To: Design team
Subject: Kick-off, waterproof toy quadcopter with camera

Our outdoor customers fly over gardens, beaches and ponds, and ordinary toy drones die in the first puddle. We need a small ready-to-fly quadcopter that survives a ducking and films its flights. Plan for 100,000 a year.

What it must do:
- Hover for 0.09 h (5.4 minutes) on one charge in still air, drawing no more than 15 W.
- Run on 3.7 V, because our existing USB charging lead serves a single lithium cell through a two-pole BT2.0 connector.
- Weigh no more than 65 g ready to fly.
- Fit, with its propellers on, in a tray space of 180 x 180 x 50 mm.
- Carry optional propeller guards and landing skids, 6 g the set, and still climb with them when the cell is nearly empty. The accessories will be drawn later to suit your attachment points.
- Lie switched on under 0.3 m of fresh water for a minute, drain, and fly again.
- Survive a 2 m fall onto grass.
- Obey our existing 2.4 GHz handset at 50 m.
- Film the ground ahead, with sound, on a microSD card (15 x 11 x 0.7 mm, 1 mm thick at its grip).
- Let the user change cell and card by hand, without tools.
- Show lights to a pilot standing below it at dusk.

Cost: 12 US dollars ex works for the aircraft with its cell, without handset or charger.

Processes and suppliers are open.

The designer's answer:

### What the figures demand

At about 59 g each rotor lifts 15 g in hover. With the accessories it is 65 g in all, or 16 g a rotor. Water will get at everything, so each joint that must stay dry costs money and can leak. A 2 m fall that grass stops in 20 mm means about 100 g of deceleration. An 11 g cell then pushes on whatever holds it with 0.0108 x 981 = 11 N.

### Let the water in

A sealed hull needs a gasket round the long seam, one at the battery door, one at the switch and four at the motors. It also traps the motors' heat, about 6 W in hover. I let the hull flood and drain, and protect the electrical parts one by one. Both boards are coated after wiring, the cell's protection board is potted, and the camera module is bought sealed. Thirty-two slots above the seam and twelve below it let air through. Slits in the motor cups and holes in the belly let water out. This also serves the cost target.

### Propellers and drive

The tray limits motor spacing plus propeller diameter to 180 mm. I take 90 mm and 70 mm, which span 160 mm and leave 20 mm between neighbouring discs.

Smaller propellers would make a neater toy, but ideal hover power rises as the diameter falls. At 55 mm the shaft power of 1.27 W a rotor becomes 1.6 W. That adds at least 1.4 W to a hover of 14.1 W and breaks the 15 W limit.

Brushless motors would last longer, but each needs a three-phase controller. A geared small motor needs two gears, a spindle and its bearings. At 12 dollars, a brushed coreless motor with the propeller pressed on its shaft wins. I choose the 8 x 20 mm size, with a 1 mm shaft and a 38,000 rpm winding.

Each drive needs 1.0 mN m at 12,100 rpm in hover, and about 1.1 mN m with the accessories. The motor is rated at 1.2 mN m. At full throttle it gives 1.8 mN m at 16,000 rpm and lifts 26 g. The press fit, 0.95 mm on 1 mm and about 3.4 mm long, must then hold 1.8 / 0.5 = 3.6 N at the shaft's surface. The motor's own bushes and thrust washer carry the 0.26 N of lift. At the arm's root that lift makes only 0.26 x 32 = 8 N mm, so crashes and moulding set the walls, not flight.

The propellers are moulded in polypropylene, which bends in a crash. They come in two hands and two colours, black in front, so the pilot can see the nose.

### Cell and stack

A 400 mAh pouch, 38 mm long with its protection board, gives 0.4 Ah x 0.85 / 3.8 A = 0.0895 h. The peak of 8.3 A is 21 times its capacity, and it is rated for 25. Its plug carries 9 A lasting.

Side by side, the 35 mm flight board and the 20 mm cell take 55 mm of width. The cell's corners then reach nearly 4 mm under the propellers, where a hull blocks their air. I stack them instead: camera below, cell above it, flight board on top. The cell lies within 1 mm of the centre, and 0.9 mm under the board.

### Two shells that share the motors

A plate frame with a canopy adds a part and still needs motor holders. Two X-shaped shells of heat-resistant ABS, parted 23.5 mm above the ground, are frame and skin in one. The seam crosses each motor near mid-height. The can stands on ledges in the lower shell's cup, between four ribs. The upper shell's collar grips its top, and a lip 0.2 mm above keeps it in. The pressed-in motors thus tie the arm tips together, and four screws nearer the middle do the rest. One screw stands 35 mm out and the others 37.5 mm, so the shell fits one way only.

The walls are 1 mm. At 1.5 mm the 18 g of mouldings would gain up to 9 g, and the aircraft could weigh 68 g. ABS is tougher in a fall than polystyrene, which I keep for the clear lamp lenses.

### A door without a loose spring

The door must open by hand, yet hold 11 N from the cell. A plain friction snap would give way to that same push. My door first drops 0.9 mm on its hinge pins, which takes a 0.7 mm barb clear of the upper shell's rim, and then swings open. The cell pushes forward, not down, so it does not work the latch.

A leaf cut from the belly floor, 9 mm wide, 1 mm thick and 14.4 mm long, holds the door up. Fully pressed it bends 1.3 mm, a strain of 3 x 1 x 1.3 / (2 x 14.4²) = 0.9 %. The press takes about 2.2 N. Behind a shut door the leaf stays bent by 0.4 mm, so how far creep weakens it has to be tested.

### Camera, card and lights

The camera looks 30 degrees down from a tub screwed under the belly. Its barrel clears the ground by 2.9 mm. The card socket hangs under the camera board, and a 14 mm notch at the rear lets in a finger and lets out water. Each arm has a 3 mm lamp over a lens in its underside.

### Moulds at 100,000 a year

All the plastic pieces are injection moulded. Both shells draw straight up and down: vents, windows and slits are shaped so that plain steel forms them, with no slides. Only the small pieces need slides, two for the door's hinge eyes and one for the camera barrel. The boards are etched, placed and reflowed. Motors, cell, plugs, lamps, camera module and screws are bought.

### Wires and control

Two motor leads and two lamp leads run along each arm. A notched rib at each screw holds them below the seam while the hull is closed. The battery socket's leads are 22 AWG. They are glued into two slotted ribs, so a pull on the plug does not reach the solder.

The motors are chopped at 64 kHz, which the windings smooth. The controller cuts all four if one stands for 0.5 s under power. The switch carries only the electronics, 0.3 A, so it can be small. The aerial is a 31 mm wire, a quarter wave at 2.4 GHz.

### Assembly and service

Glue the lamp lenses into the lower shell. Build and test the camera in its cover, pass its lead up through the belly and screw the cover on. Solder motors, lamps, switch and battery socket to the flight board on the bench, test it and coat it. Then set the battery socket and its leads in place, fit the board over them, plug in the camera, seat lamps and motors, press on the upper shell and drive four screws from below. Card, cell, door and propellers follow. To change a motor, unplug the cell, pull off the four propellers, take out four screws, unsolder two leads and coat the new joints.

### Check against the brief

- Size: met, 160 x 160 x 41.4 mm over propellers and hubs, in a space of 180 x 180 x 50 mm.
- Mass: not shown yet. I estimate 59 g against 65 g, and a complete sample must be weighed.
- Hover time: narrowly missed on paper, 0.0895 h against 0.09 h. More efficient blades or a larger cell must close the gap, and a flight confirm it.
- Power: calculated in a still hover without accessories, 3.8 x 3.7 = 14.1 W against 15 W. The current is an estimate, so this isn't sure until it is measured. Lively flight takes 4.4 A, or 16.3 W, and shortens the time.
- Supply: met, one 3.7 V cell with a BT2.0 plug.
- Accessories: sockets and seats are provided. Lift is 104 / 65 = 1.6 times the weight at 3.7 V. On a nearly empty cell I estimate 1.2, to be tested. On days above about 27 °C the heat limit lands it before the cell is that empty, which is a miss. It stays open until the motors run cooler (see below).
- Water: to be tested. Switch, battery plug and card contacts are only greased, and the motor's oiled front bush is its only shaft seal.
- Fall: to be tested. Whether the door's barb and forks and the shell's rim bear the cell's 11 N is still to be worked out.
- Handset and range: to be tested. The handset's radio protocol must be known first.
- Filming with sound on microSD: provided, to be tested.
- Cell and card by hand: neither needs a tool. The cell's front end lies about 4 mm inside the doorway, so how easily it comes out is to be tested.
- Lights from below: fitted, visibility to be tested.
- Volume: moulding suits 100,000 a year, but cavities, cycle times and assembly hours are not worked out yet.
- Cost: not costed. Brushed direct drive, the unsealed hull and slide-free shells serve it, but quotes for parts, moulds and assembly must be added up against the 12 dollars before release.

Heat is the main weakness. A hover warms each can by an estimated 60 K, which on a 35 °C day makes 95 °C, about where common ABS softens. Long runs at full throttle, 4 W a can, would surely soften it. A motor could then lean or come loose in flight. Both shells are therefore moulded in a heat-resistant ABS that softens near 110 °C, and the controller limits the motors' heat. It works out each can's temperature from its drive and back EMF, and lands the aircraft when one reaches 100 °C. A fresh cell may follow at once, so it starts each flight's sum 60 K above what the inertial sensor's thermometer reads at switch-on, or at the last flight's sum, kept in its flash memory, if that is higher. If this makes 100 °C, the motors stay off until the sum has fallen. With the accessories a hover takes 1.1 times the torque and warms the cans by 60 x 1.1² = 73 K. On a 35 °C day that would make 108 °C, so those flights end early, as they do on any day above 100 - 73 = 27 °C. Lively flight without them takes 4.4 / 3.8 = 1.16 times the power and warms the cans by at least 60 x 1.16 = 70 K, so above about 30 °C it ends early too. Before release, tests in hover and at full throttle, on a hot day with the accessories on, must show that the shells stay firm. To end the early landings, the cans need more cooling air or a motor with less winding loss. Neither is in the model yet.

The blades are 0.75 mm thick over their outer third, more than is best for lift. How thin they can be there, and still fill the mould and keep their pitch in flight, has to be found by moulding trials. The model doesn't have thinner blades yet.

design.py (build123d, millimetres) builds the pieces and their assembly, and ends with product, the parts list, where each made piece names the folder of its shop programs. Its other words: bodies: what moves as one, the first standing still; joins: how the copies of a body hold; joints: a tree, each at 0 in the pose drawn; after: joints that move first; holds_by: the pair that keeps a setting, or hand, or load; stops: copies that meet at the end of a range; cables: drawn only; order: each copy with the way it comes from, and how far; show: about six seconds of the product at work; limbs: a latch, tab or flap that bends as part of its piece; yearly: how many are made in a year; spec: the ratings, loads, sizes and flows of such a product; turn: leaves its place by turning; drives: what moves each axis; tools: tool points with their payload; balances: it walks, flies, swims or balances. Part 1 of 2:

FILE: design.py
"""The nose points to -y, the aircraft's left is +x."""
import functools
import math

from build123d import *


# ---- Airframe
SPACING = 90  # motor to motor
POD = SPACING / math.sqrt(2)  # centre to a motor
ARMS = (45, 135, 225, 315)  # rear left, rear right, front right, front left
SEAM = 23.5  # height at which the shells meet
WALL = 1.0
DRAFT = 1.0
WAIST = 22.7  # centre to the rim between two arms
WAIST_REACH = 5.2  # how flat the rim runs there
APEX_X = 8.3  # the ridges cross left of the centre
# Rim of an arm at its root, neck, bulge and tip: along the arm, half width
RIM = ((32, 8.2), (54, 5.2), (64.6, 7.5), (72.6, 0))
# Crest over each of these: along the arm, height, share of APEX_X, then how upright the flank, how far in and how high the shoulder
DOME = ((27.5, 32.7, 0.46, 0.66, 0.24, 0.94), (54, 28.4, 0, 0.6, 0.38, 0.97), (POD, 27.3, 0, 0.65, 0.25, 1), (POD, 27.3, 0, 0.65, 0.25, 1))
KEEL = ((28, 14.6, 0, 0.73, 0.26, 1), (54, 18.8, 0, 0.6, 0.4, 1), (POD, 19.5, 0, 0.65, 0.25, 1), (POD, 19.5, 0, 0.65, 0.25, 1))
# Middle of the hull: x, height, fall of the crests from it, how upright the waist, how wide the crown
DOME_TOP = (APEX_X, 36.5, 0.07, 0.68, 0.58)
KEEL_TOP = (0, 14.3, 0.005, 0.9, 0.8)
RIDGES = ((0, 1.4, 0.55), (1, 0.7, 0.35))  # first arm, width, height
VENT_W, VENT_PITCH, VENT_LEAN = 1.0, 2.5, 10
UPPER_VENTS = (22.6, 26, (31.4, 31.1, 30.7, 30.1))  # first slot along the arm, height of the sills, of each slot's far end
LOWER_VENTS = (24.3, 21.2, (16.4, 16.3, 16.2))  # ends 1 mm higher would leave a feather edge inside

# ---- Motor pods; x points outboard from the motor's axis
MOTOR_D, MOTOR_L, SHAFT_D, SHAFT_OUT, MOTOR_NOSE = 8, 20, 1, 5, 3
MOTOR_TOP, END_PLAY = 33.9, 0.2  # the can stands on its ledges, this far under the collar's lip
MOTOR_FOOT = MOTOR_TOP - MOTOR_L
COLLAR_D = 9.7  # 9.1 would leave too thin a wall round the can
COLLAR_TOP, COLLAR_BORE, COLLAR_MOUTH = 35.1, 7.9, 6
WINDOW_W, WINDOW_TOP = 1.5, 33.2
RING_D, RING_TOP, GROOVE_W, GROOVE_DEEP = 13, 28.2, 0.8, 0.9  # seat of the optional guard
BLEND_R, BLEND_ARC = 1.2, 140  # the arm flows up into the collar's inboard side
CUP_D, CUP_FOOT, CUP_WALL = 11.3, 11, 1.0
SLITS, SLIT_W, SLIT_TOP = (-118, -70, 70, 118), 0.85, 16.2
CUP_RIBS, RIB = (-148, -35, 35, 148), 0.95
FOOT = ((0, 3.9, 6.1, 3.9, 1.05), (CUP_FOOT + 0.3, 2.4, 6.35, 4.6, 1.5), (21.6, 2.2, 6.55, 5, 1.6))  # height, inboard, outboard, width, corner
PEG_X, PEG_BOSS, PEG_HOLE, PEG_FOOT = 7.3, 2.9, 1.1, 19  # socket for the guard's peg

# ---- Screws: 1.4 x 5, thread forming
SCREW_D, SCREW_L, HEAD_D, HEAD_H = 1.4, 5, 2.7, 1.16
PILOT, CLEAR, BOSS_D, WELL_D, PILOT_DEEP = 1.1, 1.7, 3.2, 3.1, 5
ARM_SCREWS = (37.5, 35, 37.5, 37.5)  # along each arm; the odd one lets the upper shell seat one way only
SPIGOT = 0.8  # the upper bosses stand this deep in the lower ones
COMB_AT, COMB_W, COMB_SILL, COMB_LEADS = 3.65, 0.9, 16.5, 20.6  # a notched rib at each screw holds the arm's leads under the seam

# ---- Lamps
LENS_AT, LENS_L, LENS_W, GLUE, GATE_FLAT = 48.3, 15.5, 5.8, 0.05, 0.4
LENS_PLAY, SPINE_W, SPINE_OUT = 0.1, 3.6, 0.5  # the ends of a spine seat the lens on the inside of the arm
LAMP_AT, LAMP_D, LAMP_FLANGE, LAMP_H, LAMP_SEAT, LAMP_LEG, LAMP_PITCH = 47.5, 3, 3.8, 5.2, 23.7, 1, 2.5  # 3 mm LED

# ---- Belly and battery bay
BELLY_Z, BELLY_W, BELLY_FRONT, BELLY_REAR, BELLY_R = 13, 32, -20.5, 21, 4
FLOOR = BELLY_Z + WALL
CELL_L, CELL_W, CELL_T, CELL_HEAD, CELL_REAR, CELL_PLAY = 38, 20, 7.5, 3, 19.7, 0.4  # size 752035 with its protection board
CELL_FRONT = CELL_REAR - CELL_L
CHANNEL_X, CHANNEL_Z, CHANNEL_DEEP = -5, 3.5, 1.4  # the cell's leads lie along its head
BAY_W, BAY_FRONT, BAY_RIB, RAIL_X, RAIL_H = 21, -13, 1.1, 7, 1.1
BAY_STEP = (12, 1.5)  # behind this the ribs stay so far under the board's solder joints
SKID_SOCKETS, SKID_PEG, SKID_TOP = [(x, y) for x in (-12.9, 12.9) for y in (-16, 16.5)], 1.8, FLOOR + 2.6
DRAINS, DRAIN = [(x, y) for x in (-13.5, 13.5) for y in (-12, 12)], (1.5, 3.2)
# The battery plug is joined outside the door and slides back beside the cell, on edge, while the socket's leads roll up behind it
SOCKET_SIZE, PLUG_SIZE, PLUG_OUT, PLUG_PITCH = (3, 7, 5.8), (1.8, 8, 4.4), 4, 2  # BT2.0
SOCKET_AT = (13.5, -10, SKID_TOP + SOCKET_SIZE[2] / 2)
RUNNERS = ((-1, 5), (1, 3.5))  # side, reach ahead of the socket's middle; the outer one lets water past its end to the drain
POWER_LEAD, LEAD_BEND = 1.2, 3.7  # 22 AWG
GRIP_X, GRIP_YS, GRIP_T = SOCKET_AT[0] + 2 * LEAD_BEND, (-18.2, -20.5), 1.2  # two slotted ribs pinch those leads
GRIP_W, GRIP_SILL, GRIP_TOP = 1.0, 18.2, 22

# ---- Battery door: pressed down by its tab, it drops on its forks until its barb clears the upper shell's rim, and swings open
DOOR_W, DOOR_GAP, WING_Y, MOUTH_Y = 34, 0.15, -22.4, -18
HINGE_Y, HINGE_Z, PIN_D, HOOK_X, HOOK_W, HOOK_R, CHEEK_R, CHEEK_OUT, CHEEK_TOP = -21.6, 14.3, 1.5, 12.6, 1.8, 1.85, 1.5, 14.8, 16.2
HOOK_THROAT, HOOK_PLAY = 1.2, 0.1
TONGUE_X, TONGUE_SLIT, TONGUE_H = 7.4, 1.0, 2.6
TAB_W, TAB_T, TAB_Z, TAB_TIP = 8, 1.6, 20.9, -28.5
BARB_W, BARB_H, BARB_PLAY, BARB_REAR, DOOR_DROP = 10, 0.7, 0.15, -19.3, 0.9  # the tongue's square barb
DOOR_SILL, SILL_T = FLOOR + DOOR_DROP + 0.05, 1.2
BUFFER_W, BUFFER_Z = 6, (19.7, 20.9)  # bears on the cell's potted head
# A leaf cut from the bay's floor lifts the shut door with 0.7 N, and with 2.2 N at 1 % strain when it is pressed. It is drawn as moulded, its preload inside the door
LEAF_W, LEAF_ROOT, LEAF_TIP, LEAF_SLIT, LEAF_PRELOAD = 9, -6, -20.4, 1.0, 0.4
LEAF_RISE = DOOR_SILL - FLOOR + LEAF_PRELOAD
LEAF_BEND = math.degrees(math.atan(LEAF_RISE / (LEAF_ROOT - LEAF_TIP)))
JAMB_X, JAMB_Y, JAMB_Z = 15.6, -24.6, 21.5  # a lug at the top of each side of the doorway stops the shut door
DOOR_SWING = 156

# ---- Flight board
BOARD_W, BOARD_T, BOARD_CORNER = 35, 0.8, 3.5
BOARD_EAR = (2, 5.5)  # carries the switch: how far out, half length
BOARD_POSTS = ((13, 5.5), (-13, -7.5))
PADS_AT, PAD_PITCH = 20, 1.9  # a row of four wire holes across each corner
SUPPLY_PADS, AERIAL_PAD = ((14.7, -2), (14.7, 1)), (0, 16)  # plus and minus
SWITCH_AT, SWITCH_SIZE = (-17.9, 0), (4.5, 8.6, 4.4)  # SK12D07; its lever stands out of the right flank
SWITCH_PINS, SWITCH_HOLE, SWITCH_LEGS, SWITCH_LEG_HOLE = (-2, 0, 2), 0.9, (-4.1, 4.1), 1.5
LEVER, LEVER_TRAVEL = (6, 2, 1.5), 2
LINK_AT, LINK_SLOT = (-13.35, 2), (3, 5)  # where the camera's plug passes the belly
JACK_AT, JACK, JACK_PLUG, JACK_PITCH = (-13, -0.5), (5, 4.25, 2.9), (4, 2, 2.7), 1  # JST SH, three poles, for the camera's lead
JACK_MOUTH = (JACK_AT[0], JACK_AT[1] + 2.6)

# ---- Camera
COVER_Z, COVER_REAR, COVER_WALL = 5.1, 19.4, 1.1
COVER_PLAN = ((9.8, -12.4), (15.2, -7.6), (15.2, 5), (11.2, 9), (11.2, COVER_REAR))  # left half
COVER_SCREWS = ((12.6, -4.8), (-12.6, -4.8))
NOTCH_W, NOTCH_Y = 14, 13.5  # lets a finger at the card, and the water out: it leaves the floor no sill
NOSE_DRAIN_Y, NOSE_DRAIN = -10, (8, 3)
NOSE_W, NOSE_FRONT, BARREL_D = 13.6, -19.9, 11
EYE, EYE_TILT = (0, -19.3, 7.7), 30
BEZEL_BACK, BEZEL_SLOPE, BEZEL_T, BEZEL_SEAT = 7.4, math.tan(math.radians(EYE_TILT + 1)), 1.3, 1.4
OPTIC_D, MODULE_W, MODULE_T = 5, 6, 2.2
MODULE_SEAT, OPTIC_L, GLASS_D, GLASS_T = BEZEL_SEAT + 0.9, 1.5, 3.2, 0.6  # sunk in the bezel, which stops the open door
CAM_BOARD_W, CAM_BOARD_Y, CAM_BOARD_Z, CAM_BOARD_CORNER = 19.4, (-10.5, 18.1), 9.8, 0.7
CAM_POSTS, CAM_LEDGE_Y, FLEX_Y = ((7, -7.6), (-7, -7.6)), 12, -1.4  # screws, ledges and the flat cable's socket
CAM_PADS, CAM_PAD_PITCH = (-8.6, 4.2), 1.7  # wire holes
HOLDER, HOLDER_Y = (13.85, 16, 1.7), 9.2  # push-push microSD socket under the board
CARD, CARD_X, CARD_END, CARD_LIFT = (11, 15, 0.7), -0.4, HOLDER_Y + 9.7, 0.6  # a push of 0.8 throws it out by 4
CARD_RIDGE = (1.5, 1)  # its grip, which faces down: length, thickness
MIC_AT, MIC = (-6.4, 14.4), (3.76, 4.72, 1.25)  # on top of the board

# ---- Propellers; z from the hub's lower face
HUB_Z, HUB_D, HUB_H, HUB_BORE = 35.1, 4.6, 6.3, 0.95  # the usual push fit on a 1 mm shaft
HUB_BORE_DEEP = MOTOR_TOP + SHAFT_OUT - HUB_Z  # the shaft bottoms, so the hub can't be pushed onto the motor's bush
HUB_BAND, HUB_DIMPLE = (1.9, 4.8), (1.7, 0.25)  # the dimple in its crown takes the gate
# radius, leading edge, trailing edge, height of the middle, drop across the chord, thickness
BLADE = ((1.2, 1.5, -1.6, 3.35, 1.5, 1.2), (4, 2.2, -2.8, 3.35, 2.1, 1.1), (10, 3.1, -3.9, 3.4, 2.5, 1.0), (17, 3.5, -4.1, 3.55, 2.3, 0.85),
         (24, 3.1, -3.7, 3.7, 1.8, 0.75), (30, 2.4, -2.9, 3.85, 1.2, 0.75), (35, 1.7, -1.9, 4.0, 0.7, 0.75))
# Share of the chord, share of the thickness: a rounded nose and a tapered tail. A thinner blade would not fill
BLADE_SECTION, CAMBER = ((0, 0.3), (0.03, 0.7), (0.12, 0.97), (0.36, 1), (0.64, 1), (0.85, 0.9), (1, 0.55)), 0.04
BLADE_ANGLES = (-30, 36, -54, 66)

UP = Vector(0, 0, 1)
ON_FLOOR = (Align.CENTER, Align.CENTER, Align.MIN)
HANGING = (Align.CENTER, Align.CENTER, Align.MAX)
EYE_PLANE = Plane(EYE, x_dir=(1, 0, 0), z_dir=(0, -math.cos(math.radians(EYE_TILT)), -math.sin(math.radians(EYE_TILT))))


def on_arm(angle, along, across=0.0, z=0.0):
    return Vector(along, across, z).rotate(Axis.Z, angle)


def pods():
    return PolarLocations(POD, len(ARMS), ARMS[0])


def arm_screws():
    return [(p.X, p.Y) for p in (on_arm(angle, along) for angle, along in zip(ARMS, ARM_SCREWS))]


def post(d, z0, z1, at=(0, 0), draft=DRAFT):
    """A round boss or pin, d across at its free end z1, which grows toward its root z0."""
    low, high = sorted((z0, z1))
    radius = {z1: d / 2, z0: d / 2 + (high - low) * math.tan(math.radians(draft))}
    return Solid.make_cone(radius[low], radius[high], high - low, Plane((*at, low)))


def wedge(*levels):
    """A tapered block through rectangles (z, x0, x1, y0, y1)."""
    rings = [[(x0, y0, z), (x1, y0, z), (x1, y1, z), (x0, y1, z)] for z, x0, x1, y0, y1 in levels]
    sides = [[a[k - 1], a[k], b[k], b[k - 1]] for a, b in zip(rings, rings[1:]) for k in range(4)]
    return Solid(Shell([Face(Wire.make_polygon(corners)) for corners in (rings[0], *sides, rings[-1])])).fix()


def rib(x0, x1, y0, y1, root, top):
    """A rib of these sizes at its top, with 0.6 degrees of draft."""
    grow = abs(top - root) * math.tan(math.radians(0.6))
    return wedge((root, x0 - grow, x1 + grow, y0 - grow, y1 + grow), (top, x0, x1, y0, y1))


def half_arm(side, inset, angle, hand):
    """Control nets of the four patches of skin on one side of an arm, from the waist to the tip of the pod."""
    rows, (top_x, top_z, fall, upright, crown) = (DOME, DOME_TOP) if side > 0 else (KEEL, KEEL_TOP)
    along, across = on_arm(angle, 1), on_arm(angle, 0, hand)
    top = Vector(top_x, 0, top_z - side * inset)

    def flank(rim, crest, share):
        rise = share * (crest.Z - SEAM)
        return rim + UP * rise + Vector(crest.X - rim.X, crest.Y - rim.Y).normalized() * abs(rise) * 0.05

    def crest_start(arm):
        way = (on_arm(arm, rows[0][0]) + Vector(top_x * (rows[0][2] - 1), 0)) / 3
        return way - UP * side * fall * way.length

    sections = []
    for (u, v), (crest_u, crest_z, skew, steep, inward, high) in zip(RIM, rows):
        rim = (along * u + across * (v - inset * 1.03) if v else along * (u - inset)) + UP * SEAM
        crest = along * crest_u + Vector(top_x * skew, 0, crest_z - side * inset * 1.04)
        shoulder = rim + (crest - rim) * inward + UP * (crest.Z - SEAM) * (high - inward)
        sections.append([rim, flank(rim, crest, steep), shoulder, crest])
    root, neck, bulge, tip = sections

    # The waist is shared with the next arm, and the skin runs through it without a crease
    ours, theirs = crest_start(angle), crest_start(angle + 90 * hand)
    rim, onward = (along + across).normalized() * (WAIST - inset) + UP * SEAM, (along - across).normalized() * WAIST_REACH
    share = (ours + theirs).length / 2 / (crown * math.hypot(rim.X - top.X, rim.Y))
    waist = [rim, flank(rim, Vector(0, 0, top.Z), upright), top + (ours + theirs) / 2 / share, top]
    leave = [onward, onward - (waist[1] - waist[0]) * share / 3, (onward + (ours - theirs) / 2) / 2 - (waist[2] - waist[1]) * share * 2 / 3, ours]

    steps = (21, RIM[1][0] - RIM[0][0], RIM[2][0] - RIM[1][0])
    columns = []
    for w, go, r, n, b, t in zip(waist, leave, root, neck, bulge, tip):
        before, after = (r - w).dot(across) / steps[0], (n - r).dot(across) / steps[1]
        at_root, at_neck = (n - w) / (steps[0] + steps[1]), (b - r) / (steps[1] + steps[2])
        at_root += across * ((2 * before * after / (before + after) if before * after > 1e-9 else 0) - at_root.dot(across))
        at_neck -= across * at_neck.dot(across)
        at_bulge, at_tip = along * (t - b).dot(along) * 0.55, across * b.dot(across) * 0.55
        columns.append([w, w + go, r - at_root * steps[0] / 3, r, r + at_root * steps[1] / 3, n - at_neck * steps[1] / 3,
                        n, n + at_neck * steps[2] / 3, b - at_bulge, b, b + at_bulge, t + at_tip, t])
    grid = [list(row) for row in zip(*columns)]
    return [grid[k:k + 4] for k in range(0, 12, 3)]


@functools.cache
def hull(side, inset=0.0):
    """The X-shaped body above (1) or below (-1) the seam, inset from its skin."""
    nets = [net for angle in ARMS for hand in (1, -1) for net in half_arm(side, inset, angle, hand)]
    rim = Wire([Edge.make_bezier(*(row[0] for row in net)) for net in nets])
    return Solid(Shell([Face(rim), *(Face.make_bezier_surface(net) for net in nets)])).fix()


def ridge(arm, width, height):
    """The raised band from one pod over the dome to the opposite one."""
    crests = [[Edge.make_bezier(*(row[3] for row in net)) for net in half_arm(1, 0, ARMS[k], 1)[:2]] for k in (arm, arm + 2)]
    spots = [[crest[0] @ t for t in (0.25, 0.5, 0.75, 1)] + [crest[1] @ t for t in (0.25, 0.5, 0.75, 0.96)] for crest in crests]
    across, line = on_arm(ARMS[arm], 0, 1), spots[0][::-1] + [crests[0][0] @ 0] + spots[1]
    outline = ((-width / 2 - 0.6, -0.8), (-width / 2, height), (width / 2, height), (width / 2 + 0.6, -0.8))
    slim = [1 - 0.5 * (math.hypot(p.X, p.Y) / RIM[1][0]) ** 2 for p in line]
    return Solid.make_loft([Wire.make_polygon([p + across * v * f + UP * (z * f if z > 0 else z) for v, z in outline]) for p, f in zip(line, slim)])


@functools.cache
def vents(side):
    """The blades of steel that form the vent slots: above on every side of every arm, below on the two flanks."""
    first, sill, ends = UPPER_VENTS if side > 0 else LOWER_VENTS
    blades = []
    for angle in ARMS:
        for hand in (1, -1):
            if side < 0 and abs(on_arm(angle, 1, hand).X) < 1:
                continue
            for k, end in enumerate(ends):
                way = on_arm(angle + hand * (90 + side * VENT_LEAN), 1)
                start = on_arm(angle, first + k * VENT_PITCH, hand * 10)
                skin = min((p for p, _ in hull(side).find_intersection_points(Axis(start + UP * end, way))), key=lambda p: (p - start).length)
                back, rise = (skin - start).dot(way), end + 2 * side - sill
                flare = abs(rise) * math.tan(math.radians(2))
                blade = wedge((sill, back + flare, 5, -VENT_W / 2, VENT_W / 2), (sill + rise, back - flare / 2, 5 + flare, -VENT_W / 2 - flare / 2, VENT_W / 2 + flare / 2))
                blades.append(Plane(start, x_dir=way).location * blade)
    return blades


def collar_windows():
    """Blades that rise from inside through the ring and open each side of a collar."""
    blade = wedge((SEAM - 1, 3.2, 6.0, -WINDOW_W / 2 - 0.57, WINDOW_W / 2 + 0.57), (WINDOW_TOP, 3.5, 5.1, -WINDOW_W / 2, WINDOW_W / 2))
    return [pod * Rot(Z=turn) * blade for pod in pods() for turn in (90, -90)]


def cup_slits():
    blade = wedge((CUP_FOOT - 1, 3.4, 6.65, -SLIT_W / 2 - 0.33, SLIT_W / 2 + 0.33), (SLIT_TOP, 4.4, 6.3, -SLIT_W / 2, SLIT_W / 2))
    return [pod * Rot(Z=turn) * blade for pod in pods() for turn in SLITS]


def collar():
    with BuildPart() as part:
        add(post(RING_D, SEAM + 1.2, RING_TOP, draft=1.5))
        fillet(part.edges().sort_by(Axis.Z)[-1], 0.25)
        with BuildSketch(Plane.XZ):
            Polygon((4.6, RING_TOP - GROOVE_DEEP), (COLLAR_D / 2 + GROOVE_W, RING_TOP - GROOVE_DEEP), (COLLAR_D / 2 + GROOVE_W + 0.1, RING_TOP + 1), (4.6, RING_TOP + 1), align=None)
        groove = revolve(axis=Axis.Z, revolution_arc=52, mode=Mode.PRIVATE)
        add([Rot(Z=14) * groove, Rot(Z=-66) * groove], mode=Mode.SUBTRACT)
        add(post(COLLAR_D, SEAM + 2, COLLAR_TOP, draft=0.6))
        fillet(part.edges().sort_by(Axis.Z)[-1], 0.5)
        with BuildSketch(Plane.XZ):
            with Locations((COLLAR_D / 2 + BLEND_R, RING_TOP + BLEND_R + 0.03)):
                Rectangle(BLEND_R + 0.2, BLEND_R + 0.2, align=Align.MAX)
                Circle(BLEND_R, mode=Mode.SUBTRACT)
        add(Rot(Z=180 - BLEND_ARC / 2) * revolve(axis=Axis.Z, revolution_arc=BLEND_ARC, mode=Mode.PRIVATE))
    return part.part


def collar_bore():
    lip = MOTOR_TOP + END_PLAY
    with BuildPart() as part:
        with BuildSketch(Plane.XZ):
            Polygon((0, SEAM - 1), (COLLAR_BORE / 2 + 0.5, SEAM - 1), (COLLAR_BORE / 2 + 0.4, 26.6), (COLLAR_BORE / 2 + 0.08, 27.4), (COLLAR_BORE / 2, lip),
                    (COLLAR_MOUTH / 2, lip), (COLLAR_MOUTH / 2 - 0.05, COLLAR_TOP + 1), (0, COLLAR_TOP + 1), align=None)
        revolve(axis=Axis.Z)
    return part.part


@functools.cache
def make_upper_shell():
    with BuildPart() as shell:
        add(hull(1))
        for band in RIDGES:
            add(ridge(*band))
        with pods():
            add(collar())
        add(hull(1, WALL), mode=Mode.SUBTRACT)
        with pods():
            add(collar_bore(), mode=Mode.SUBTRACT)
        add(collar_windows() + vents(1), mode=Mode.SUBTRACT)
        add([post(BOSS_D, 32, SEAM, at) & hull(1, WALL / 2) for at in arm_screws()])
        add([post(PILOT - 0.05, SEAM - 0.5, SEAM + PILOT_DEEP + 1, at, 0.6) for at in arm_screws()], mode=Mode.SUBTRACT)
    return shell.part


def belly(inset=0.0, top=21.0):
    """The flat-bottomed tray that carries the battery."""
    with BuildPart() as tray:
        with BuildSketch(Plane.XY.offset(BELLY_Z + inset)):
            with Locations((0, (BELLY_FRONT + BELLY_REAR) / 2)):
                RectangleRounded(BELLY_W - 2 * inset, BELLY_REAR - BELLY_FRONT - 2 * inset, BELLY_R - inset)
        extrude(amount=top - BELLY_Z - inset, taper=-DRAFT)
    return tray.part


def doorway(gap=0.0, sill=FLOOR):
    """What the door takes of the lower shell: its two wings and the mouth of the bay."""
    wings = Solid.make_box(DOOR_W - 2 * gap, 12, SEAM - BELLY_Z + 1, Plane((-DOOR_W / 2 + gap, WING_Y - gap - 12, BELLY_Z - 1)))
    mouth = Solid.make_box(BAY_W - 2 * gap, 8, SEAM - sill, Plane((-BAY_W / 2 + gap, MOUTH_Y - 8, sill)))
    return wings + mouth


def hook_notches():
    return [Solid.make_box(HOOK_W + 0.3, 6, 12, Plane((x - HOOK_W / 2 - 0.15, HINGE_Y - 2.9, BELLY_Z - 1))) for x in (HOOK_X, -HOOK_X)]


def leaf(thick=WALL, width=LEAF_W):
    """The door's spring as moulded, rising from the bay's floor."""
    with BuildPart() as part:
        with BuildSketch(Plane.YZ):
            Polygon((LEAF_ROOT + 1, BELLY_Z), (LEAF_ROOT, BELLY_Z), (LEAF_TIP, BELLY_Z + LEAF_RISE), (LEAF_TIP, BELLY_Z + LEAF_RISE + thick),
                    (LEAF_ROOT, BELLY_Z + thick), (LEAF_ROOT + 1, BELLY_Z + thick), align=None)
        extrude(amount=width / 2, both=True)
    return part.part


def notch(width, sill, top, half_length):
    """A slot along y with draft and a flared mouth, into which leads are pressed."""
    flare = top - 0.8
    return wedge(*[(z, -w / 2, w / 2, -half_length, half_length) for z, w in ((sill, width), (flare, width + (flare - sill) * 0.03), (top + 0.1, width + 0.8))])


def comb(angle, along):
    """Holds a motor lead and a lamp lead on each side of a screw well. Its notches run down to the floor, so the arm drains into the belly."""
    top = SEAM - 0.4
    notches = [Pos(X=x) * notch(COMB_W, COMB_SILL, top, 0.8) for x in (COMB_AT, -COMB_AT)]
    return (Location(on_arm(angle, along), (0, 0, angle + 90)) * (rib(-9, 9, -RIB / 2, RIB / 2, BELLY_Z, top) - notches)) & hull(-1, WALL / 2)


def lead_grip(y):
    """Strain relief of the supply leads, which are glued in between its two ribs."""
    return (Pos(GRIP_X, y) * (rib(-2.2, 2.2, -GRIP_T / 2, GRIP_T / 2, BELLY_Z, GRIP_TOP) - notch(GRIP_W, GRIP_SILL, GRIP_TOP, 0.8))) & hull(-1, WALL / 2)


def lever_notch():
    """Open to the seam, so that the lever drops in with the board."""
    half, sill = (LEVER[1] + LEVER_TRAVEL + 1) / 2, SEAM - (SWITCH_SIZE[2] + LEVER[2] + 0.8) / 2
    return wedge((sill, -WAIST - 1, 2 - WAIST, -half, half), (SEAM + 1, -WAIST - 1.3, 2 - WAIST, -half - 0.25, half + 0.25))


def jamb():
    """The left stop of the door: a rib beside the doorway, with a lug that reaches behind the wing."""
    side = DOOR_W / 2
    upright = (rib(side - 0.5, side + 1.1, JAMB_Y - 5, JAMB_Y, BELLY_Z, SEAM) & hull(-1, WALL / 2)) - doorway()
    return upright + (rib(JAMB_X, side + 0.5, JAMB_Y - 5, JAMB_Y - 0.05, JAMB_Z, SEAM) & hull(-1, WALL + 0.03))


def foot():
    with BuildPart() as part:
        for z, inboard, outboard, width, corner in FOOT:
            with BuildSketch(Plane.XY.offset(z)):
                with Locations(((inboard + outboard) / 2, 0)):
                    RectangleRounded(outboard - inboard, width, corner)
        loft(ruled=True)
        fillet(part.faces().sort_by(Axis.Z)[0].edges(), 0.7)
    return part.part


def cup():
    with BuildPart() as part:
        add(post(CUP_D, SEAM - 1.2, CUP_FOOT))
        fillet(part.edges().sort_by(Axis.Z)[0], 0.7)
        add([foot(), post(PEG_BOSS, SEAM - 0.8, PEG_FOOT, (PEG_X, 0))])
    return part.part


def cup_bore():
    """The motor's room, with four crush ribs that grip the can and carry its rim."""
    with BuildPart() as part:
        add(post(CUP_D - 2 * CUP_WALL, SEAM + 1, CUP_FOOT + CUP_WALL + 0.1))
        for turn in CUP_RIBS:
            guide = wedge((CUP_FOOT, MOTOR_D / 2 - 0.14, 6, -RIB / 2 - 0.1, RIB / 2 + 0.1), (19.6, MOTOR_D / 2 + 0.02, 6, -RIB / 2, RIB / 2), (20.4, 4.7, 6, -RIB / 2 + 0.02, RIB / 2 - 0.02))
            add(Rot(Z=turn) * (guide + rib(3, 4.5, -RIB / 2, RIB / 2, CUP_FOOT, MOTOR_FOOT)), mode=Mode.SUBTRACT)
        add(post(PEG_HOLE, SEAM, PEG_FOOT - 1, (PEG_X, 0), 0.5))
    return part.part


def oval(gap=0.0):
    """The outline of a lamp lens, on an arm that lies along x."""
    with BuildPart() as part:
        with BuildSketch(Plane.XY.offset(BELLY_Z)):
            with Locations((LENS_AT, 0)):
                Ellipse(LENS_L / 2 - gap, LENS_W / 2 - gap)
        extrude(amount=SEAM - BELLY_Z - 1)
    return part.part


def hinge_lug():
    """Two cheeks and the pin between them, for the door's left hook."""
    with BuildPart() as part:
        with BuildSketch(Plane.YZ.offset(BAY_W / 2)):
            with Locations((HINGE_Y, HINGE_Z)):
                Circle(CHEEK_R)
            Polygon((HINGE_Y, HINGE_Z - CHEEK_R), (BELLY_FRONT + 1.6, BELLY_Z + 0.2), (BELLY_FRONT + 3, BELLY_Z + 0.2), (BELLY_FRONT + 2.95, CHEEK_TOP), (WING_Y, CHEEK_TOP), (WING_Y, HINGE_Z), align=None)
        extrude(amount=CHEEK_OUT - BAY_W / 2)
        add(hook_notches()[0], mode=Mode.SUBTRACT)
        with Locations((HOOK_X, HINGE_Y, HINGE_Z)):
            Cylinder(PIN_D / 2, HOOK_W + 1, rotation=(0, 90, 0))
    return part.part


@functools.cache
def make_lower_shell():
    screws = arm_screws()
    with BuildPart() as shell:
        add(hull(-1))
        add(belly())
        with pods():
            add(cup())
        add(hull(-1, WALL), mode=Mode.SUBTRACT)
        add(belly(WALL, SEAM + 1), mode=Mode.SUBTRACT)
        with pods():
            add(cup_bore(), mode=Mode.SUBTRACT)
        add(cup_slits() + vents(-1) + [Rot(Z=angle) * oval() for angle in ARMS], mode=Mode.SUBTRACT)
        add([doorway(), lever_notch(), *hook_notches()], mode=Mode.SUBTRACT)
        with Locations((0, WING_Y, CHEEK_TOP)):  # a clear way in for the battery plug
            Box(2 * CHEEK_OUT, 6, 5, align=ON_FLOOR, mode=Mode.SUBTRACT)
        with Locations((0, LEAF_ROOT, BELLY_Z - 1)):
            Box(LEAF_W + 2 * LEAF_SLIT, LEAF_ROOT - BELLY_FRONT + 1, WALL + 2, align=(Align.CENTER, Align.MAX, Align.MIN), mode=Mode.SUBTRACT)
        add(leaf())
        for left in (hinge_lug(), jamb()):
            add([left, left.mirror(Plane.YZ)])

        # Screw wells, whose rims centre the upper shell's bosses
        add([comb(angle, along) for angle, along in zip(ARMS, ARM_SCREWS)])
        add([post(WELL_D + 2 * RIB, BELLY_Z, SEAM + SPIGOT, at, 0.6) & (hull(-1, WALL / 2) + post(8, SEAM, SEAM + 2, at)) for at in screws])
        add([post(WELL_D, BELLY_Z, SEAM - WALL, at, 0.6) for at in screws] + [post(BOSS_D + 0.2, SEAM + 1, SEAM, at, 6) for at in screws], mode=Mode.SUBTRACT)
        add([post(CLEAR, SEAM + 0.5, SEAM - 2, at) for at in screws], mode=Mode.SUBTRACT)

        # Bay ribs, rails, the socket's runners, posts and bosses
        root, rear = FLOOR - 0.4, BELLY_REAR - WALL + 0.3
        for x in (-1, 1):
            wall = rib(*sorted((x * BAY_W / 2, x * (BAY_W / 2 + BAY_RIB))), BAY_FRONT, rear, root, SEAM)
            wall -= wedge((SEAM - BAY_STEP[1], -BAY_W, BAY_W, BAY_STEP[0] + 0.1, rear + 1), (SEAM + 1, -BAY_W, BAY_W, BAY_STEP[0], rear + 1))
            add(wall)
            add(wedge(*[(z, x * RAIL_X - w / 2, x * RAIL_X + w / 2, y, rear) for z, w, y in ((root, 1.1, MOUTH_Y - 1), (FLOOR + RAIL_H, 1, MOUTH_Y + 3))]))
        x, y, _ = SOCKET_AT
        add([rib(x + side * 1.5 - 0.5, x + side * 1.5 + 0.5, y - ahead, y + 4, root, SKID_TOP) for side, ahead in RUNNERS] + [lead_grip(y) for y in GRIP_YS])
        add([post(BOSS_D, root, SEAM, at) for at in BOARD_POSTS] + [post(BOSS_D, root, BELLY_Z + SCREW_L - WALL + 0.3, at) for at in COVER_SCREWS])
        add([post(SKID_PEG + 2 * RIB, root, SKID_TOP, at) for at in SKID_SOCKETS])
        add([post(PILOT, SEAM + 0.5, SEAM - PILOT_DEEP, at, 0.3) for at in BOARD_POSTS], mode=Mode.SUBTRACT)
        add([post(PILOT, BELLY_Z - 0.5, BELLY_Z + PILOT_DEEP, at, 0.3) for at in COVER_SCREWS], mode=Mode.SUBTRACT)
        add([post(SKID_PEG, BELLY_Z - 0.5, FLOOR + 3, at, 0.5) for at in SKID_SOCKETS], mode=Mode.SUBTRACT)
        with BuildSketch(Plane.XY.offset(BELLY_Z - 0.5)):
            with Locations(*DRAINS):
                SlotOverall(DRAIN[1], DRAIN[0], rotation=90)
            with Locations(LINK_AT):
                RectangleRounded(*LINK_SLOT, 0.4)
        extrude(amount=WALL + 0.8, mode=Mode.SUBTRACT)
    return shell.part


def hook_eye():
    """The slot in which a hinge pin rides, with a throat below that snaps over it; x is the aircraft's y, y is up, from the pin."""
    with BuildSketch() as eye:
        with Locations((0, (DOOR_DROP + HOOK_PLAY / 2) / 2)):
            SlotCenterToCenter(DOOR_DROP + 1.5 * HOOK_PLAY, PIN_D + 2 * HOOK_PLAY, rotation=90)
        half = HOOK_THROAT / 2
        Polygon((-half, 0), (-half, -0.9), (-half - 0.7, -2.1), (half + 0.7, -2.1), (half, -0.9), (half, 0), align=None)
    return eye.sketch


def door_hook():
    """A fork that straddles the hinge pin, so that no push from the cell can pull it off."""
    with BuildPart() as part:
        with BuildSketch(Plane.YZ.offset(HOOK_X - HOOK_W / 2)):
            with Locations((HINGE_Y, HINGE_Z - CHEEK_R)):
                RectangleRounded(2 * HOOK_R, CHEEK_R + DOOR_DROP + HOOK_R + 0.3, 0.6, align=(Align.CENTER, Align.MIN))
            with Locations((HINGE_Y, HINGE_Z)):
                add(hook_eye(), mode=Mode.SUBTRACT)
        extrude(amount=HOOK_W)
    return part.part


def barb():
    """Stands square behind the upper shell's rim, and has a ramp behind, by which the door shuts with a push."""
    under = SEAM - 1.5
    with BuildPart() as part:
        with BuildSketch(Plane.YZ):
            Polygon((-WAIST - 1, under - 0.05), (BARB_REAR, under), (BARB_REAR, under + RIB), (WALL - WAIST + 0.6, SEAM + BARB_H), (-WAIST - 1, SEAM + BARB_H + 0.02), align=None)
        extrude(amount=BARB_W / 2, both=True)
        behind_rim = extrude(hull(1, WALL + BARB_PLAY).faces().filter_by(Plane.XY)[0], 2 * BARB_H, UP, mode=Mode.PRIVATE)
        add(hull(-1, WALL / 2) + behind_rim, mode=Mode.INTERSECT)
    return part.part


@functools.cache
def make_door():
    with BuildPart() as door:
        add(hull(-1))
        add(belly())
        with BuildSketch(Plane.XY.offset(TAB_Z - TAB_T / 2)):  # finger tab
            with Locations((0, TAB_TIP + TAB_W / 2 + 1)):
                SlotOverall(TAB_W + 2, TAB_W, rotation=90)
        tab = extrude(amount=TAB_T, mode=Mode.PRIVATE)
        add(tab.fillet(0.5, tab.edges().filter_by(Plane.XY)))
        with Locations(Location((0, -WAIST + 0.6, TAB_Z + 0.5), (90, 0, 0))):  # the boss that backs it
            Cone(1.8, 1.2, 3.4, align=ON_FLOOR)
        add(hull(-1, WALL), mode=Mode.SUBTRACT)
        add(belly(SILL_T, SEAM + 1), mode=Mode.SUBTRACT)
        add(doorway(DOOR_GAP, DOOR_SILL), mode=Mode.INTERSECT)
        room = CHEEK_OUT - BAY_W / 2 + 0.4  # for the cheeks, as the door drops and swings
        with BuildSketch(Plane.YZ.offset(BAY_W / 2 - DOOR_GAP), Plane.YZ.offset(DOOR_GAP - BAY_W / 2 - room)):
            with Locations((HINGE_Y, HINGE_Z + DOOR_DROP / 2)):
                SlotCenterToCenter(DOOR_DROP, 2 * CHEEK_R + 0.4, rotation=90)
        extrude(amount=room, mode=Mode.SUBTRACT)
        add([door_hook(), Pos(X=-2 * HOOK_X) * door_hook()])
        with Locations((TONGUE_X, -WAIST, SEAM), (-TONGUE_X, -WAIST, SEAM)):
            Box(TONGUE_SLIT, 6, TONGUE_H, align=HANGING, mode=Mode.SUBTRACT)
        add(barb())
        buffer = Rot(X=-90) * rib(-BUFFER_W / 2, BUFFER_W / 2, -BUFFER_Z[1], -BUFFER_Z[0], -WAIST - 1, CELL_FRONT - CELL_PLAY)
        add(buffer & hull(-1, WALL / 2))
    return door.part


def keel(inset=0.0):
    """The lower hull, turned so that an arm lies along x."""
    return Rot(Z=-ARMS[0]) * hull(-1, inset)


def spine():
    return Pos(LENS_AT, 0, BELLY_Z) * Box(LENS_L + 2 * SPINE_OUT, SPINE_W, SEAM - BELLY_Z - 1, align=ON_FLOOR, mode=Mode.PRIVATE)


@functools.cache
def make_lamp_lens():
    with BuildPart() as lens:
        add((oval(LENS_PLAY) & keel()) - keel(WALL + 2 * GLUE))
        add((spine() & keel(WALL + GLUE)) - keel(2 * WALL))
        split(bisect_by=Plane.YZ.offset(LENS_AT - LENS_L / 2 + GATE_FLAT))  # room for the gate's stub
        add(post(LAMP_D + 1.85, BELLY_Z, LAMP_SEAT, (LAMP_AT, 0), 0.6) & (keel(WALL / 2) + post(8, SEAM, SEAM + 2, (LAMP_AT, 0))))  # the lamp's socket
        with BuildSketch(Plane.XZ.shift_origin((LAMP_AT, 0, 0))):
            Polygon((0, LAMP_SEAT - LAMP_H + 0.7), (LAMP_D / 2 + 0.02, LAMP_SEAT - LAMP_H + 0.7), (LAMP_D / 2 + GLUE + 0.01, LAMP_SEAT - 0.3),
                    (LAMP_D / 2 + 0.2, LAMP_SEAT), (0, LAMP_SEAT), align=None)
        revolve(axis=Axis((LAMP_AT, 0, 0), UP), mode=Mode.SUBTRACT)
    return lens.part


@functools.cache
def cover_body(inset=0.0, top=BELLY_Z):
    """The camera cover's tub and nose, inset from its skin."""
    with BuildPart() as tub:
        with BuildSketch(Plane.XY.offset(COVER_Z + inset)) as plan:
            half = [(NOSE_W / 2, NOSE_FRONT), (NOSE_W / 2, COVER_PLAN[0][1]), *COVER_PLAN]
            Polygon(*half, *((-x, y) for x, y in reversed(half)), align=None)
            fillet(plan.vertices(), 1.5)
            if inset:
                offset(amount=-inset)
        extrude(amount=top - COVER_Z - inset, taper=-DRAFT)
        fillet(tub.faces().sort_by(Axis.Z)[0].edges(), 1.35 - inset)
        split(bisect_by=EYE_PLANE.offset(-0.6 - (MODULE_SEAT - 0.6) * inset / COVER_WALL), keep=Keep.BOTTOM)
    return tub.part


def finger_notch():
    half = NOTCH_W / 2
    return wedge((COVER_Z - 1, -half - 0.5, half + 0.5, NOTCH_Y - 0.5, COVER_REAR + 2), (BELLY_Z, -half, half, NOTCH_Y, COVER_REAR + 2))


@functools.cache
def make_camera_cover():
    root = COVER_Z + WALL / 2
    with BuildPart() as cover:
        add(cover_body())
        with Locations(EYE_PLANE.offset(-7)):
            Cone(BARREL_D / 2 + 0.25, BARREL_D / 2, 7, align=ON_FLOOR)
        split(bisect_by=Plane.XY.offset(BELLY_Z), keep=Keep.BOTTOM)
        add(cover_body(COVER_WALL, BELLY_Z + 1), mode=Mode.SUBTRACT)
        with Locations(EYE_PLANE.offset(-BEZEL_SEAT)):  # a countersink this wide lets the slide leave straight ahead
            Cone(BEZEL_BACK / 2 + GLUE, BEZEL_BACK / 2 + GLUE + 2 * BEZEL_SLOPE, 2, align=ON_FLOOR, mode=Mode.SUBTRACT)
        with Locations(Plane(EYE_PLANE.offset(-(BEZEL_SEAT + MODULE_SEAT) / 2).origin, z_dir=(0, -1, 0))):
            Cone(OPTIC_D / 2 + 0.05, OPTIC_D / 2 + 0.15, 5, mode=Mode.SUBTRACT)
        # Screw wells, board posts, finger notch and drain
        wells = [post(WELL_D + 2 * RIB, COVER_Z, BELLY_Z, at) for at in COVER_SCREWS]
        ledges = [rib(*sorted((x * 8.6, x * 10.7)), CAM_LEDGE_Y, CAM_LEDGE_Y + COVER_WALL, COVER_Z, CAM_BOARD_Z) for x in (-1, 1)]
        add([part & cover_body(WALL / 2) for part in wells + ledges] + [post(BOSS_D, root, CAM_BOARD_Z, at) for at in CAM_POSTS])
        add([post(WELL_D, COVER_Z - 0.5, BELLY_Z - WALL, at, 0.6) for at in COVER_SCREWS] + [post(CLEAR, BELLY_Z + 0.5, BELLY_Z - 2, at) for at in COVER_SCREWS], mode=Mode.SUBTRACT)
        add([post(PILOT, CAM_BOARD_Z + 0.5, COVER_Z - 0.5, at, 0.3) for at in CAM_POSTS], mode=Mode.SUBTRACT)
        add(finger_notch(), mode=Mode.SUBTRACT)
        with BuildSketch(Plane.XY.offset(COVER_Z - 0.5)):
            with Locations((0, NOSE_DRAIN_Y)):
                SlotOverall(*NOSE_DRAIN)
        extrude(amount=COVER_WALL + 1, mode=Mode.SUBTRACT)
    return cover.part


def make_bezel():
    with BuildPart() as bezel:
        with BuildSketch(Plane.XZ):
            rim = BEZEL_BACK / 2 + (BEZEL_T - 0.3) * BEZEL_SLOPE
            Polygon((OPTIC_D / 2 + GLUE, 0), (BEZEL_BACK / 2, 0), (rim, BEZEL_T - 0.3), (rim, BEZEL_T), (rim - 0.8, BEZEL_T), (OPTIC_D / 2 + GLUE + 0.03, BEZEL_T - 0.3), align=None)
        revolve(axis=Axis.Z)
    return bezel.part


def blade(hand):
    """One blade along +x; hand is 1 if it turns anticlockwise seen from above."""
    sections, steps = [], [math.sqrt(s) for s, _ in BLADE_SECTION]
    for r, lead, trail, z, drop, thick in BLADE:
        line = [Vector(r, hand * (lead + (trail - lead) * s), z + drop * (0.5 - s) + 4 * CAMBER * (lead - trail) * s * (1 - s)) for s, _ in BLADE_SECTION]
        half = [UP * thick * full / 2 for _, full in BLADE_SECTION]
        back, face = [p + h for p, h in zip(line, half)], [p - h for p, h in zip(line, half)]
        sections.append(Wire([Edge.make_spline(back, parameters=steps), Edge.make_line(back[-1], face[-1]), Edge.make_spline(face, parameters=steps), Edge.make_line(face[0], back[0])]))
    return Solid.make_loft(sections)


@functools.cache
def propeller(hand):
    with BuildPart() as prop:
        with BuildSketch(Plane.XZ) as hub:
            Polygon((0, 0), (HUB_D / 2 - 0.5, 0), (HUB_D / 2, HUB_BAND[0]), (HUB_D / 2, HUB_BAND[1]), (HUB_D / 2 - 0.35, HUB_BAND[1] + 0.25), (HUB_D / 2 - 0.45, HUB_H), (0, HUB_H), align=None)
            fillet(hub.vertices().group_by(Axis.Y)[-1].sort_by(Axis.X)[-1], 0.7)
        revolve(axis=Axis.Z)
        with PolarLocations(0, 2):
            add(blade(hand))
        Cylinder(HUB_BORE / 2, HUB_BORE_DEEP, align=ON_FLOOR, mode=Mode.SUBTRACT)
        Cone(HUB_BORE / 2 + 0.3, HUB_BORE / 2, 0.3, align=ON_FLOOR, mode=Mode.SUBTRACT)
        with Locations((0, 0, HUB_H)):
            Cone(HUB_DIMPLE[0] / 2 - HUB_DIMPLE[1], HUB_DIMPLE[0] / 2, HUB_DIMPLE[1], align=HANGING, mode=Mode.SUBTRACT)
    return prop.part


def make_propeller_a():
    return propeller(-1)


def make_propeller_b():
    return propeller(1)


def cut_corners(x0, y0, x1, y1, corner):
    """A rectangle with chamfered corners, anticlockwise; its last side is the one at x0."""
    return [(x0, y0 + corner), (x0 + corner, y0), (x1 - corner, y0), (x1, y0 + corner), (x1, y1 - corner), (x1 - corner, y1), (x0 + corner, y1), (x0, y1 - corner)]


def flight_outline():
    edge, (out, half) = BOARD_W / 2, BOARD_EAR
    return cut_corners(-edge, -edge, edge, edge, BOARD_CORNER) + [(-edge, half + out), (-edge - out, half), (-edge - out, -half), (-edge, -half - out)]


def camera_outline():
    return cut_corners(-CAM_BOARD_W / 2, CAM_BOARD_Y[0], CAM_BOARD_W / 2, CAM_BOARD_Y[1], CAM_BOARD_CORNER)


def make_flight_board():
    with BuildPart() as board:
        with BuildSketch():
            Polygon(*flight_outline(), align=None)
            with Locations(*BOARD_POSTS):
                Circle(CLEAR / 2, mode=Mode.SUBTRACT)
            for places, d in ((SWITCH_PINS, SWITCH_HOLE), (SWITCH_LEGS, SWITCH_LEG_HOLE)):
                with Locations(*[(SWITCH_AT[0], SWITCH_AT[1] + y) for y in places]):
                    Circle(d / 2, mode=Mode.SUBTRACT)
        extrude(amount=BOARD_T)
    return board.part


def make_camera_board():
    with BuildPart() as board:
        with BuildSketch():
            Polygon(*camera_outline(), align=None)
            with Locations(*CAM_POSTS):
                Circle(CLEAR / 2, mode=Mode.SUBTRACT)
        extrude(amount=BOARD_T)
    return board.part


def make_motor_can():
    with BuildPart() as can:
        Cylinder(MOTOR_D / 2, MOTOR_L, align=HANGING)
        fillet(can.edges().group_by(Axis.Z)[-1], 0.4)
        Cylinder(MOTOR_NOSE / 2, 0.5, align=ON_FLOOR)  # front bush
        with Locations((0, 0, -MOTOR_L)):
            Cylinder(MOTOR_D / 2 - 0.5, 0.4, align=ON_FLOOR, mode=Mode.SUBTRACT)  # potted brush cap, inside the rim
        with Locations((0, 0, 0.5)):
            Hole(SHAFT_D / 2 + 0.03, MOTOR_L - 2.4)
    return can.part


def make_motor_shaft():
    with BuildPart() as shaft:
        with Locations((0, 0, SHAFT_OUT)):
            Cylinder(SHAFT_D / 2, SHAFT_OUT + MOTOR_L - 3, align=HANGING)
        chamfer(shaft.edges().group_by(Axis.Z)[-1], 0.1)
    return shaft.part


def make_cell():
    """The pouch, with its potted protection board at the front end; the rear end lies at y = 0."""
    with BuildPart() as cell:
        Box(CELL_W, CELL_L - CELL_HEAD, CELL_T, align=(Align.CENTER, Align.MAX, Align.MIN))
        fillet(cell.edges(), 1.5)
        with Locations((0, -CELL_L, CELL_T / 2)):
            Box(CELL_W - 3.2, CELL_HEAD + 2, CELL_T - 1.2, align=(Align.CENTER, Align.MIN, Align.CENTER))
        fillet(cell.faces().sort_by(Axis.Y)[0].edges(), 0.4)
        with Locations((CHANNEL_X, -CELL_L, CHANNEL_Z)):
            Box(CELL_W, CHANNEL_DEEP, 2 * POWER_LEAD + 0.3, align=(Align.MIN, Align.MIN, Align.CENTER), mode=Mode.SUBTRACT)
    return cell.part


def plug_body(play):
    with BuildPart() as body:
        with Locations((0, -SOCKET_SIZE[1] / 2 - PLUG_OUT, 0)):
            Box(PLUG_SIZE[0] + play, PLUG_SIZE[1], PLUG_SIZE[2] + play, align=(Align.CENTER, Align.MIN, Align.CENTER))
            chamfer(body.edges().filter_by(Axis.Y).group_by(Axis.Z)[-1], 0.5)  # key against reverse polarity
            Box(SOCKET_SIZE[0], PLUG_OUT, SOCKET_SIZE[2], align=(Align.CENTER, Align.MIN, Align.CENTER))  # grip
    return body.part


def make_battery_plug():
    return plug_body(0)


def make_battery_socket():
    with BuildPart() as socket:
        Box(*SOCKET_SIZE)
        chamfer(socket.faces().sort_by(Axis.Y)[-1].edges(), 0.6)
        add(plug_body(-0.04), mode=Mode.SUBTRACT)
    return socket.part


def jack_plug(play):
    """Its nose sits off centre, so it goes in one way only; the socket's mouth is y = 0 and the board z = 0."""
    with BuildPart() as plug:
        with Locations((0, 0, JACK[2])):
            Box(*JACK_PLUG, align=(Align.CENTER, Align.MIN, Align.MAX))
        with Locations((0, 0, JACK[2] - 0.5)):
            Box(JACK_PLUG[0] - 0.4 + play, JACK[1] - 1.25, JACK[2] / 2 + play, align=(Align.CENTER, Align.MAX, Align.MAX))
    return plug.part


def make_camera_plug():
    return jack_plug(0)


def make_camera_socket():
    with BuildPart() as socket:
        Box(*JACK, align=(Align.CENTER, Align.MAX, Align.MIN))
        add(jack_plug(-0.04), mode=Mode.SUBTRACT)
    return socket.part


def make_lamp():
    """A 3 mm LED that points down from its flange, with clipped legs."""
    with BuildPart() as lamp:
        Cylinder(LAMP_D / 2, LAMP_H - 1, align=HANGING)
        fillet(lamp.edges().group_by(Axis.Z)[0], LAMP_D / 2 - 0.1)
        Cylinder(LAMP_FLANGE / 2, 1, align=ON_FLOOR)
        with GridLocations(0, LAMP_PITCH, 1, 2):
            Box(0.5, 0.5, 1 + LAMP_LEG, align=ON_FLOOR)
    return lamp.part


def make_switch_body():
    """Hangs under the board, whose underside is z = 0."""
    with BuildPart() as body:
        Box(*SWITCH_SIZE, align=HANGING)
        with Locations((-SWITCH_SIZE[0] / 2, 0, -SWITCH_SIZE[2] / 2)):
            Box(2, LEVER[1] + LEVER_TRAVEL, LEVER[2] + 0.2, mode=Mode.SUBTRACT)
        with Locations(*[(0, y) for y in SWITCH_PINS]):
            Box(0.4, 0.6, BOARD_T + 1, align=ON_FLOOR)
        with Locations(*[(0, y) for y in SWITCH_LEGS]):
            Box(1.1, 0.3, BOARD_T + 1, align=ON_FLOOR)
    return body.part


def make_switch_lever():
    with BuildPart() as lever:
        with Locations((0.95 - SWITCH_SIZE[0] / 2, -LEVER_TRAVEL / 2, -SWITCH_SIZE[2] / 2)):
            Box(LEVER[0] + 0.95, LEVER[1], LEVER[2], align=(Align.MAX, Align.CENTER, Align.CENTER))
    return lever.part


def make_camera_module():
    """Sensor block and lens barrel; z is the line of sight, from the block's front face."""
    with BuildPart() as module:
        Box(MODULE_W, MODULE_W, MODULE_T, align=HANGING)
        Cylinder(OPTIC_D / 2, OPTIC_L, align=ON_FLOOR)
        with Locations((0, 0, OPTIC_L)):
            Cylinder(GLASS_D / 2, GLASS_T, align=HANGING, mode=Mode.SUBTRACT)
    return module.part


def make_camera_glass():
    with BuildPart() as glass:
        with BuildSketch(Plane.XZ):
            with BuildLine():
                Polyline((0, 0.35), (0, -GLASS_T), (GLASS_D / 2, -GLASS_T), (GLASS_D / 2, 0))
                TangentArc((0, 0.35), (GLASS_D / 2, 0), tangent=(1, 0))
            make_face()
        revolve(axis=Axis.Z)
    return glass.part


def make_card():
    """microSD; its outer end lies at y = 0."""
    with BuildPart() as card:
        with BuildSketch():
            Polygon((-CARD[0] / 2, 0), (-CARD[0] / 2, -CARD[1]), (CARD[0] / 2 - 1.3, -CARD[1]), (CARD[0] / 2 - 1.3, -9), (CARD[0] / 2, -7.7), (CARD[0] / 2, 0), align=None)
        extrude(amount=CARD[2])
        Box(CARD[0], *CARD_RIDGE, align=(Align.CENTER, Align.MAX, Align.MIN))
    return card.part


def make_card_holder():
    with BuildPart() as holder:
        Box(*HOLDER, align=ON_FLOOR)
        with Locations((-CARD_X, CARD_END - HOLDER_Y, CARD_LIFT)):
            Box(CARD[0] - 0.04, CARD[1], CARD[2] - 0.04, align=(Align.CENTER, Align.MAX, Align.MIN), mode=Mode.SUBTRACT)  # its contact springs grip the card
    return holder.part


def make_microphone():
    with BuildPart() as mic:
        Box(*MIC, align=ON_FLOOR)
        fillet(mic.edges().group_by(Axis.Z)[-1], 0.2)
    return mic.part

def make_screw():
    with BuildPart() as screw:
        with BuildSketch(Plane.XZ):
            Polygon((0, -SCREW_L), (0.15, -SCREW_L), (SCREW_D / 2, -SCREW_L + 1.1), (SCREW_D / 2, 0), (HEAD_D / 2, 0), (HEAD_D / 2, 0.67), (0.95, HEAD_H), (0, HEAD_H), align=None)
        revolve(axis=Axis.Z)
        with Locations((0, 0, HEAD_H)):  # cross recess
            Box(1.5, 0.35, 0.7, align=HANGING, mode=Mode.SUBTRACT)
            Box(0.35, 1.5, 0.7, align=HANGING, mode=Mode.SUBTRACT)
    return screw.part


if __name__ == "__main__":
    can, shaft, lens, lamp, screw = make_motor_can(), make_motor_shaft(), make_lamp_lens(), make_lamp(), make_screw()
    hubs = [Location(on_arm(angle, POD, 0, HUB_Z), (0, 0, turn)) for angle, turn in zip(ARMS, BLADE_ANGLES)]
    assembly = Compound(children=[
        Location() * make_lower_shell(),  # Lower shell-1
        Location() * make_upper_shell(),  # Upper shell-1
        Location() * make_door(),  # Battery door-1
        *[Rot(Z=angle) * lens for angle in ARMS],  # Lamp lens
        *[Location(on_arm(angle, LAMP_AT, 0, LAMP_SEAT), (0, 0, angle)) * lamp for angle in ARMS],  # Lamp
        *[Location(on_arm(angle, POD, 0, MOTOR_TOP)) * can for angle in ARMS],  # Motor can
        *[Location(on_arm(angle, POD, 0, MOTOR_TOP)) * shaft for angle in ARMS],  # Motor shaft
        hubs[0] * make_propeller_a(),  # Orange propeller A-1
        hubs[1] * make_propeller_b(),  # Orange propeller B-1
        hubs[2] * make_propeller_a(),  # Black propeller A-1
        hubs[3] * make_propeller_b(),  # Black propeller B-1
        Location((0, 0, SEAM)) * make_flight_board(),  # Flight board-1
        Location((*SWITCH_AT, SEAM)) * make_switch_body(),  # Power switch-1
        Location((*SWITCH_AT, SEAM)) * make_switch_lever(),  # Switch lever-1
        Location((0, CELL_REAR, FLOOR + RAIL_H)) * make_cell(),  # Battery-1
        Location(SOCKET_AT) * make_battery_socket(),  # Battery socket-1
        Location(SOCKET_AT) * make_battery_plug(),  # Battery plug-1
        Location((*JACK_MOUTH, SEAM + BOARD_T)) * make_camera_socket(),  # Camera socket-1
        Location((*JACK_MOUTH, SEAM + BOARD_T)) * make_camera_plug(),  # Camera plug-1
        Location() * make_camera_cover(),  # Camera cover-1
        EYE_PLANE.offset(-BEZEL_SEAT).location * make_bezel(),  # Lens bezel-1
        EYE_PLANE.offset(-MODULE_SEAT).location * make_camera_module(),  # Camera module-1
        EYE_PLANE.offset(OPTIC_L - MODULE_SEAT).location * make_camera_glass(),  # Camera lens-1
        Location((0, 0, CAM_BOARD_Z)) * make_camera_board(),  # Camera board-1
        Location((0, HOLDER_Y, CAM_BOARD_Z), (0, 180, 0)) * make_card_holder(),  # Card holder-1
        Location((CARD_X, CARD_END, CAM_BOARD_Z - CARD_LIFT), (0, 180, 0)) * make_card(),  # Memory card-1
        Location((*MIC_AT, CAM_BOARD_Z + BOARD_T)) * make_microphone(),  # Microphone-1
        *[Location((*at, SEAM - WALL), (180, 0, 0)) * screw for at in arm_screws()],  # Screw
        *[Location((*at, SEAM + BOARD_T)) * screw for at in BOARD_POSTS],  # Screw
        *[Location((*at, CAM_BOARD_Z + BOARD_T)) * screw for at in CAM_POSTS],  # Screw
        *[Location((*at, BELLY_Z - WALL), (180, 0, 0)) * screw for at in COVER_SCREWS],  # Screw
    ])


def wire(d, colour, points, angle=0):
    """A lead through (place, direction) pairs, turned about z by angle."""
    return {"d": d, "finish": f"{colour} plastic", "through": [["frame", [*on_arm(angle, *at)], [*on_arm(angle, *way).normalized()]] for at, way in points]}


RISE, FALL, INBOARD, AFT, AHEAD, BOARD_TOP = (0, 0, 1), (0, 0, -1), (-1, 0, 0), (0, 1, 0), (0, -1, 0), SEAM + BOARD_T


def through_comb(angle, across, pad):
    """Through the notch beside the screw, then in an arch of slack to the board's corner."""
    screw, low, high = ARM_SCREWS[ARMS.index(angle)], COMB_LEADS, BOARD_TOP + 4.2
    return [((screw + 1, across, low), INBOARD), ((screw - 1, across, low), INBOARD), ((screw - 4, across, (low + high) / 2), RISE),
            ((screw - 7, across * 0.9, high), INBOARD), ((PADS_AT + 4, pad, high), INBOARD), ((PADS_AT, pad, BOARD_TOP), FALL)]


def motor_lead(angle, hand, colour):
    return wire(0.5, colour, [
        ((POD - 0.4, hand * 0.5, MOTOR_FOOT + 0.4), FALL), ((POD - 2.4, hand * 0.5, MOTOR_FOOT - 1.45), INBOARD), ((POD - 4.33, hand * 0.5, MOTOR_FOOT + 0.3), RISE),
        ((POD - 4.38, hand * 0.5, 20), RISE), ((POD - 6.8, hand * 0.9, 22.5), (-1, hand * 0.25, 0)), ((LAMP_AT, hand * 3, 22.2), (-1, hand * 0.15, -0.1)),
        *through_comb(angle, hand * (COMB_AT + 0.25), hand * 1.5 * PAD_PITCH)], angle)


def lamp_lead(angle, hand, colour):
    leg = LAMP_SEAT + 1 + LAMP_LEG
    return wire(0.5, colour, [
        ((LAMP_AT, hand * LAMP_PITCH / 2, leg), RISE), ((LAMP_AT - 2, hand * LAMP_PITCH / 2, leg + 1.9), (-1, hand * 0.15, 0)), ((LAMP_AT - 5, hand * 2.4, leg - 1.5), (-0.3, hand * 0.2, -1)),
        *through_comb(angle, hand * (COMB_AT - 0.25), hand * PAD_PITCH / 2)], angle)


def cell_lead(hand, colour):
    x, y, z = SOCKET_AT
    grip, pin = y - SOCKET_SIZE[1] / 2 - PLUG_OUT, z + hand * PLUG_PITCH / 2
    head = (CELL_FRONT + CHANNEL_DEEP / 2, FLOOR + RAIL_H + CHANNEL_Z + hand * POWER_LEAD / 2)
    return wire(POWER_LEAD, colour, [((CHANNEL_X, *head), (1, 0, 0)), ((0.5, *head), (1, 0, 0)), ((5, CELL_FRONT - 1, head[1] + 0.1), (1, -0.7, 0.1)),
                                     ((x - LEAD_BEND, grip - LEAD_BEND, pin), (1, 0, 0)), ((x, grip, pin), AFT)])
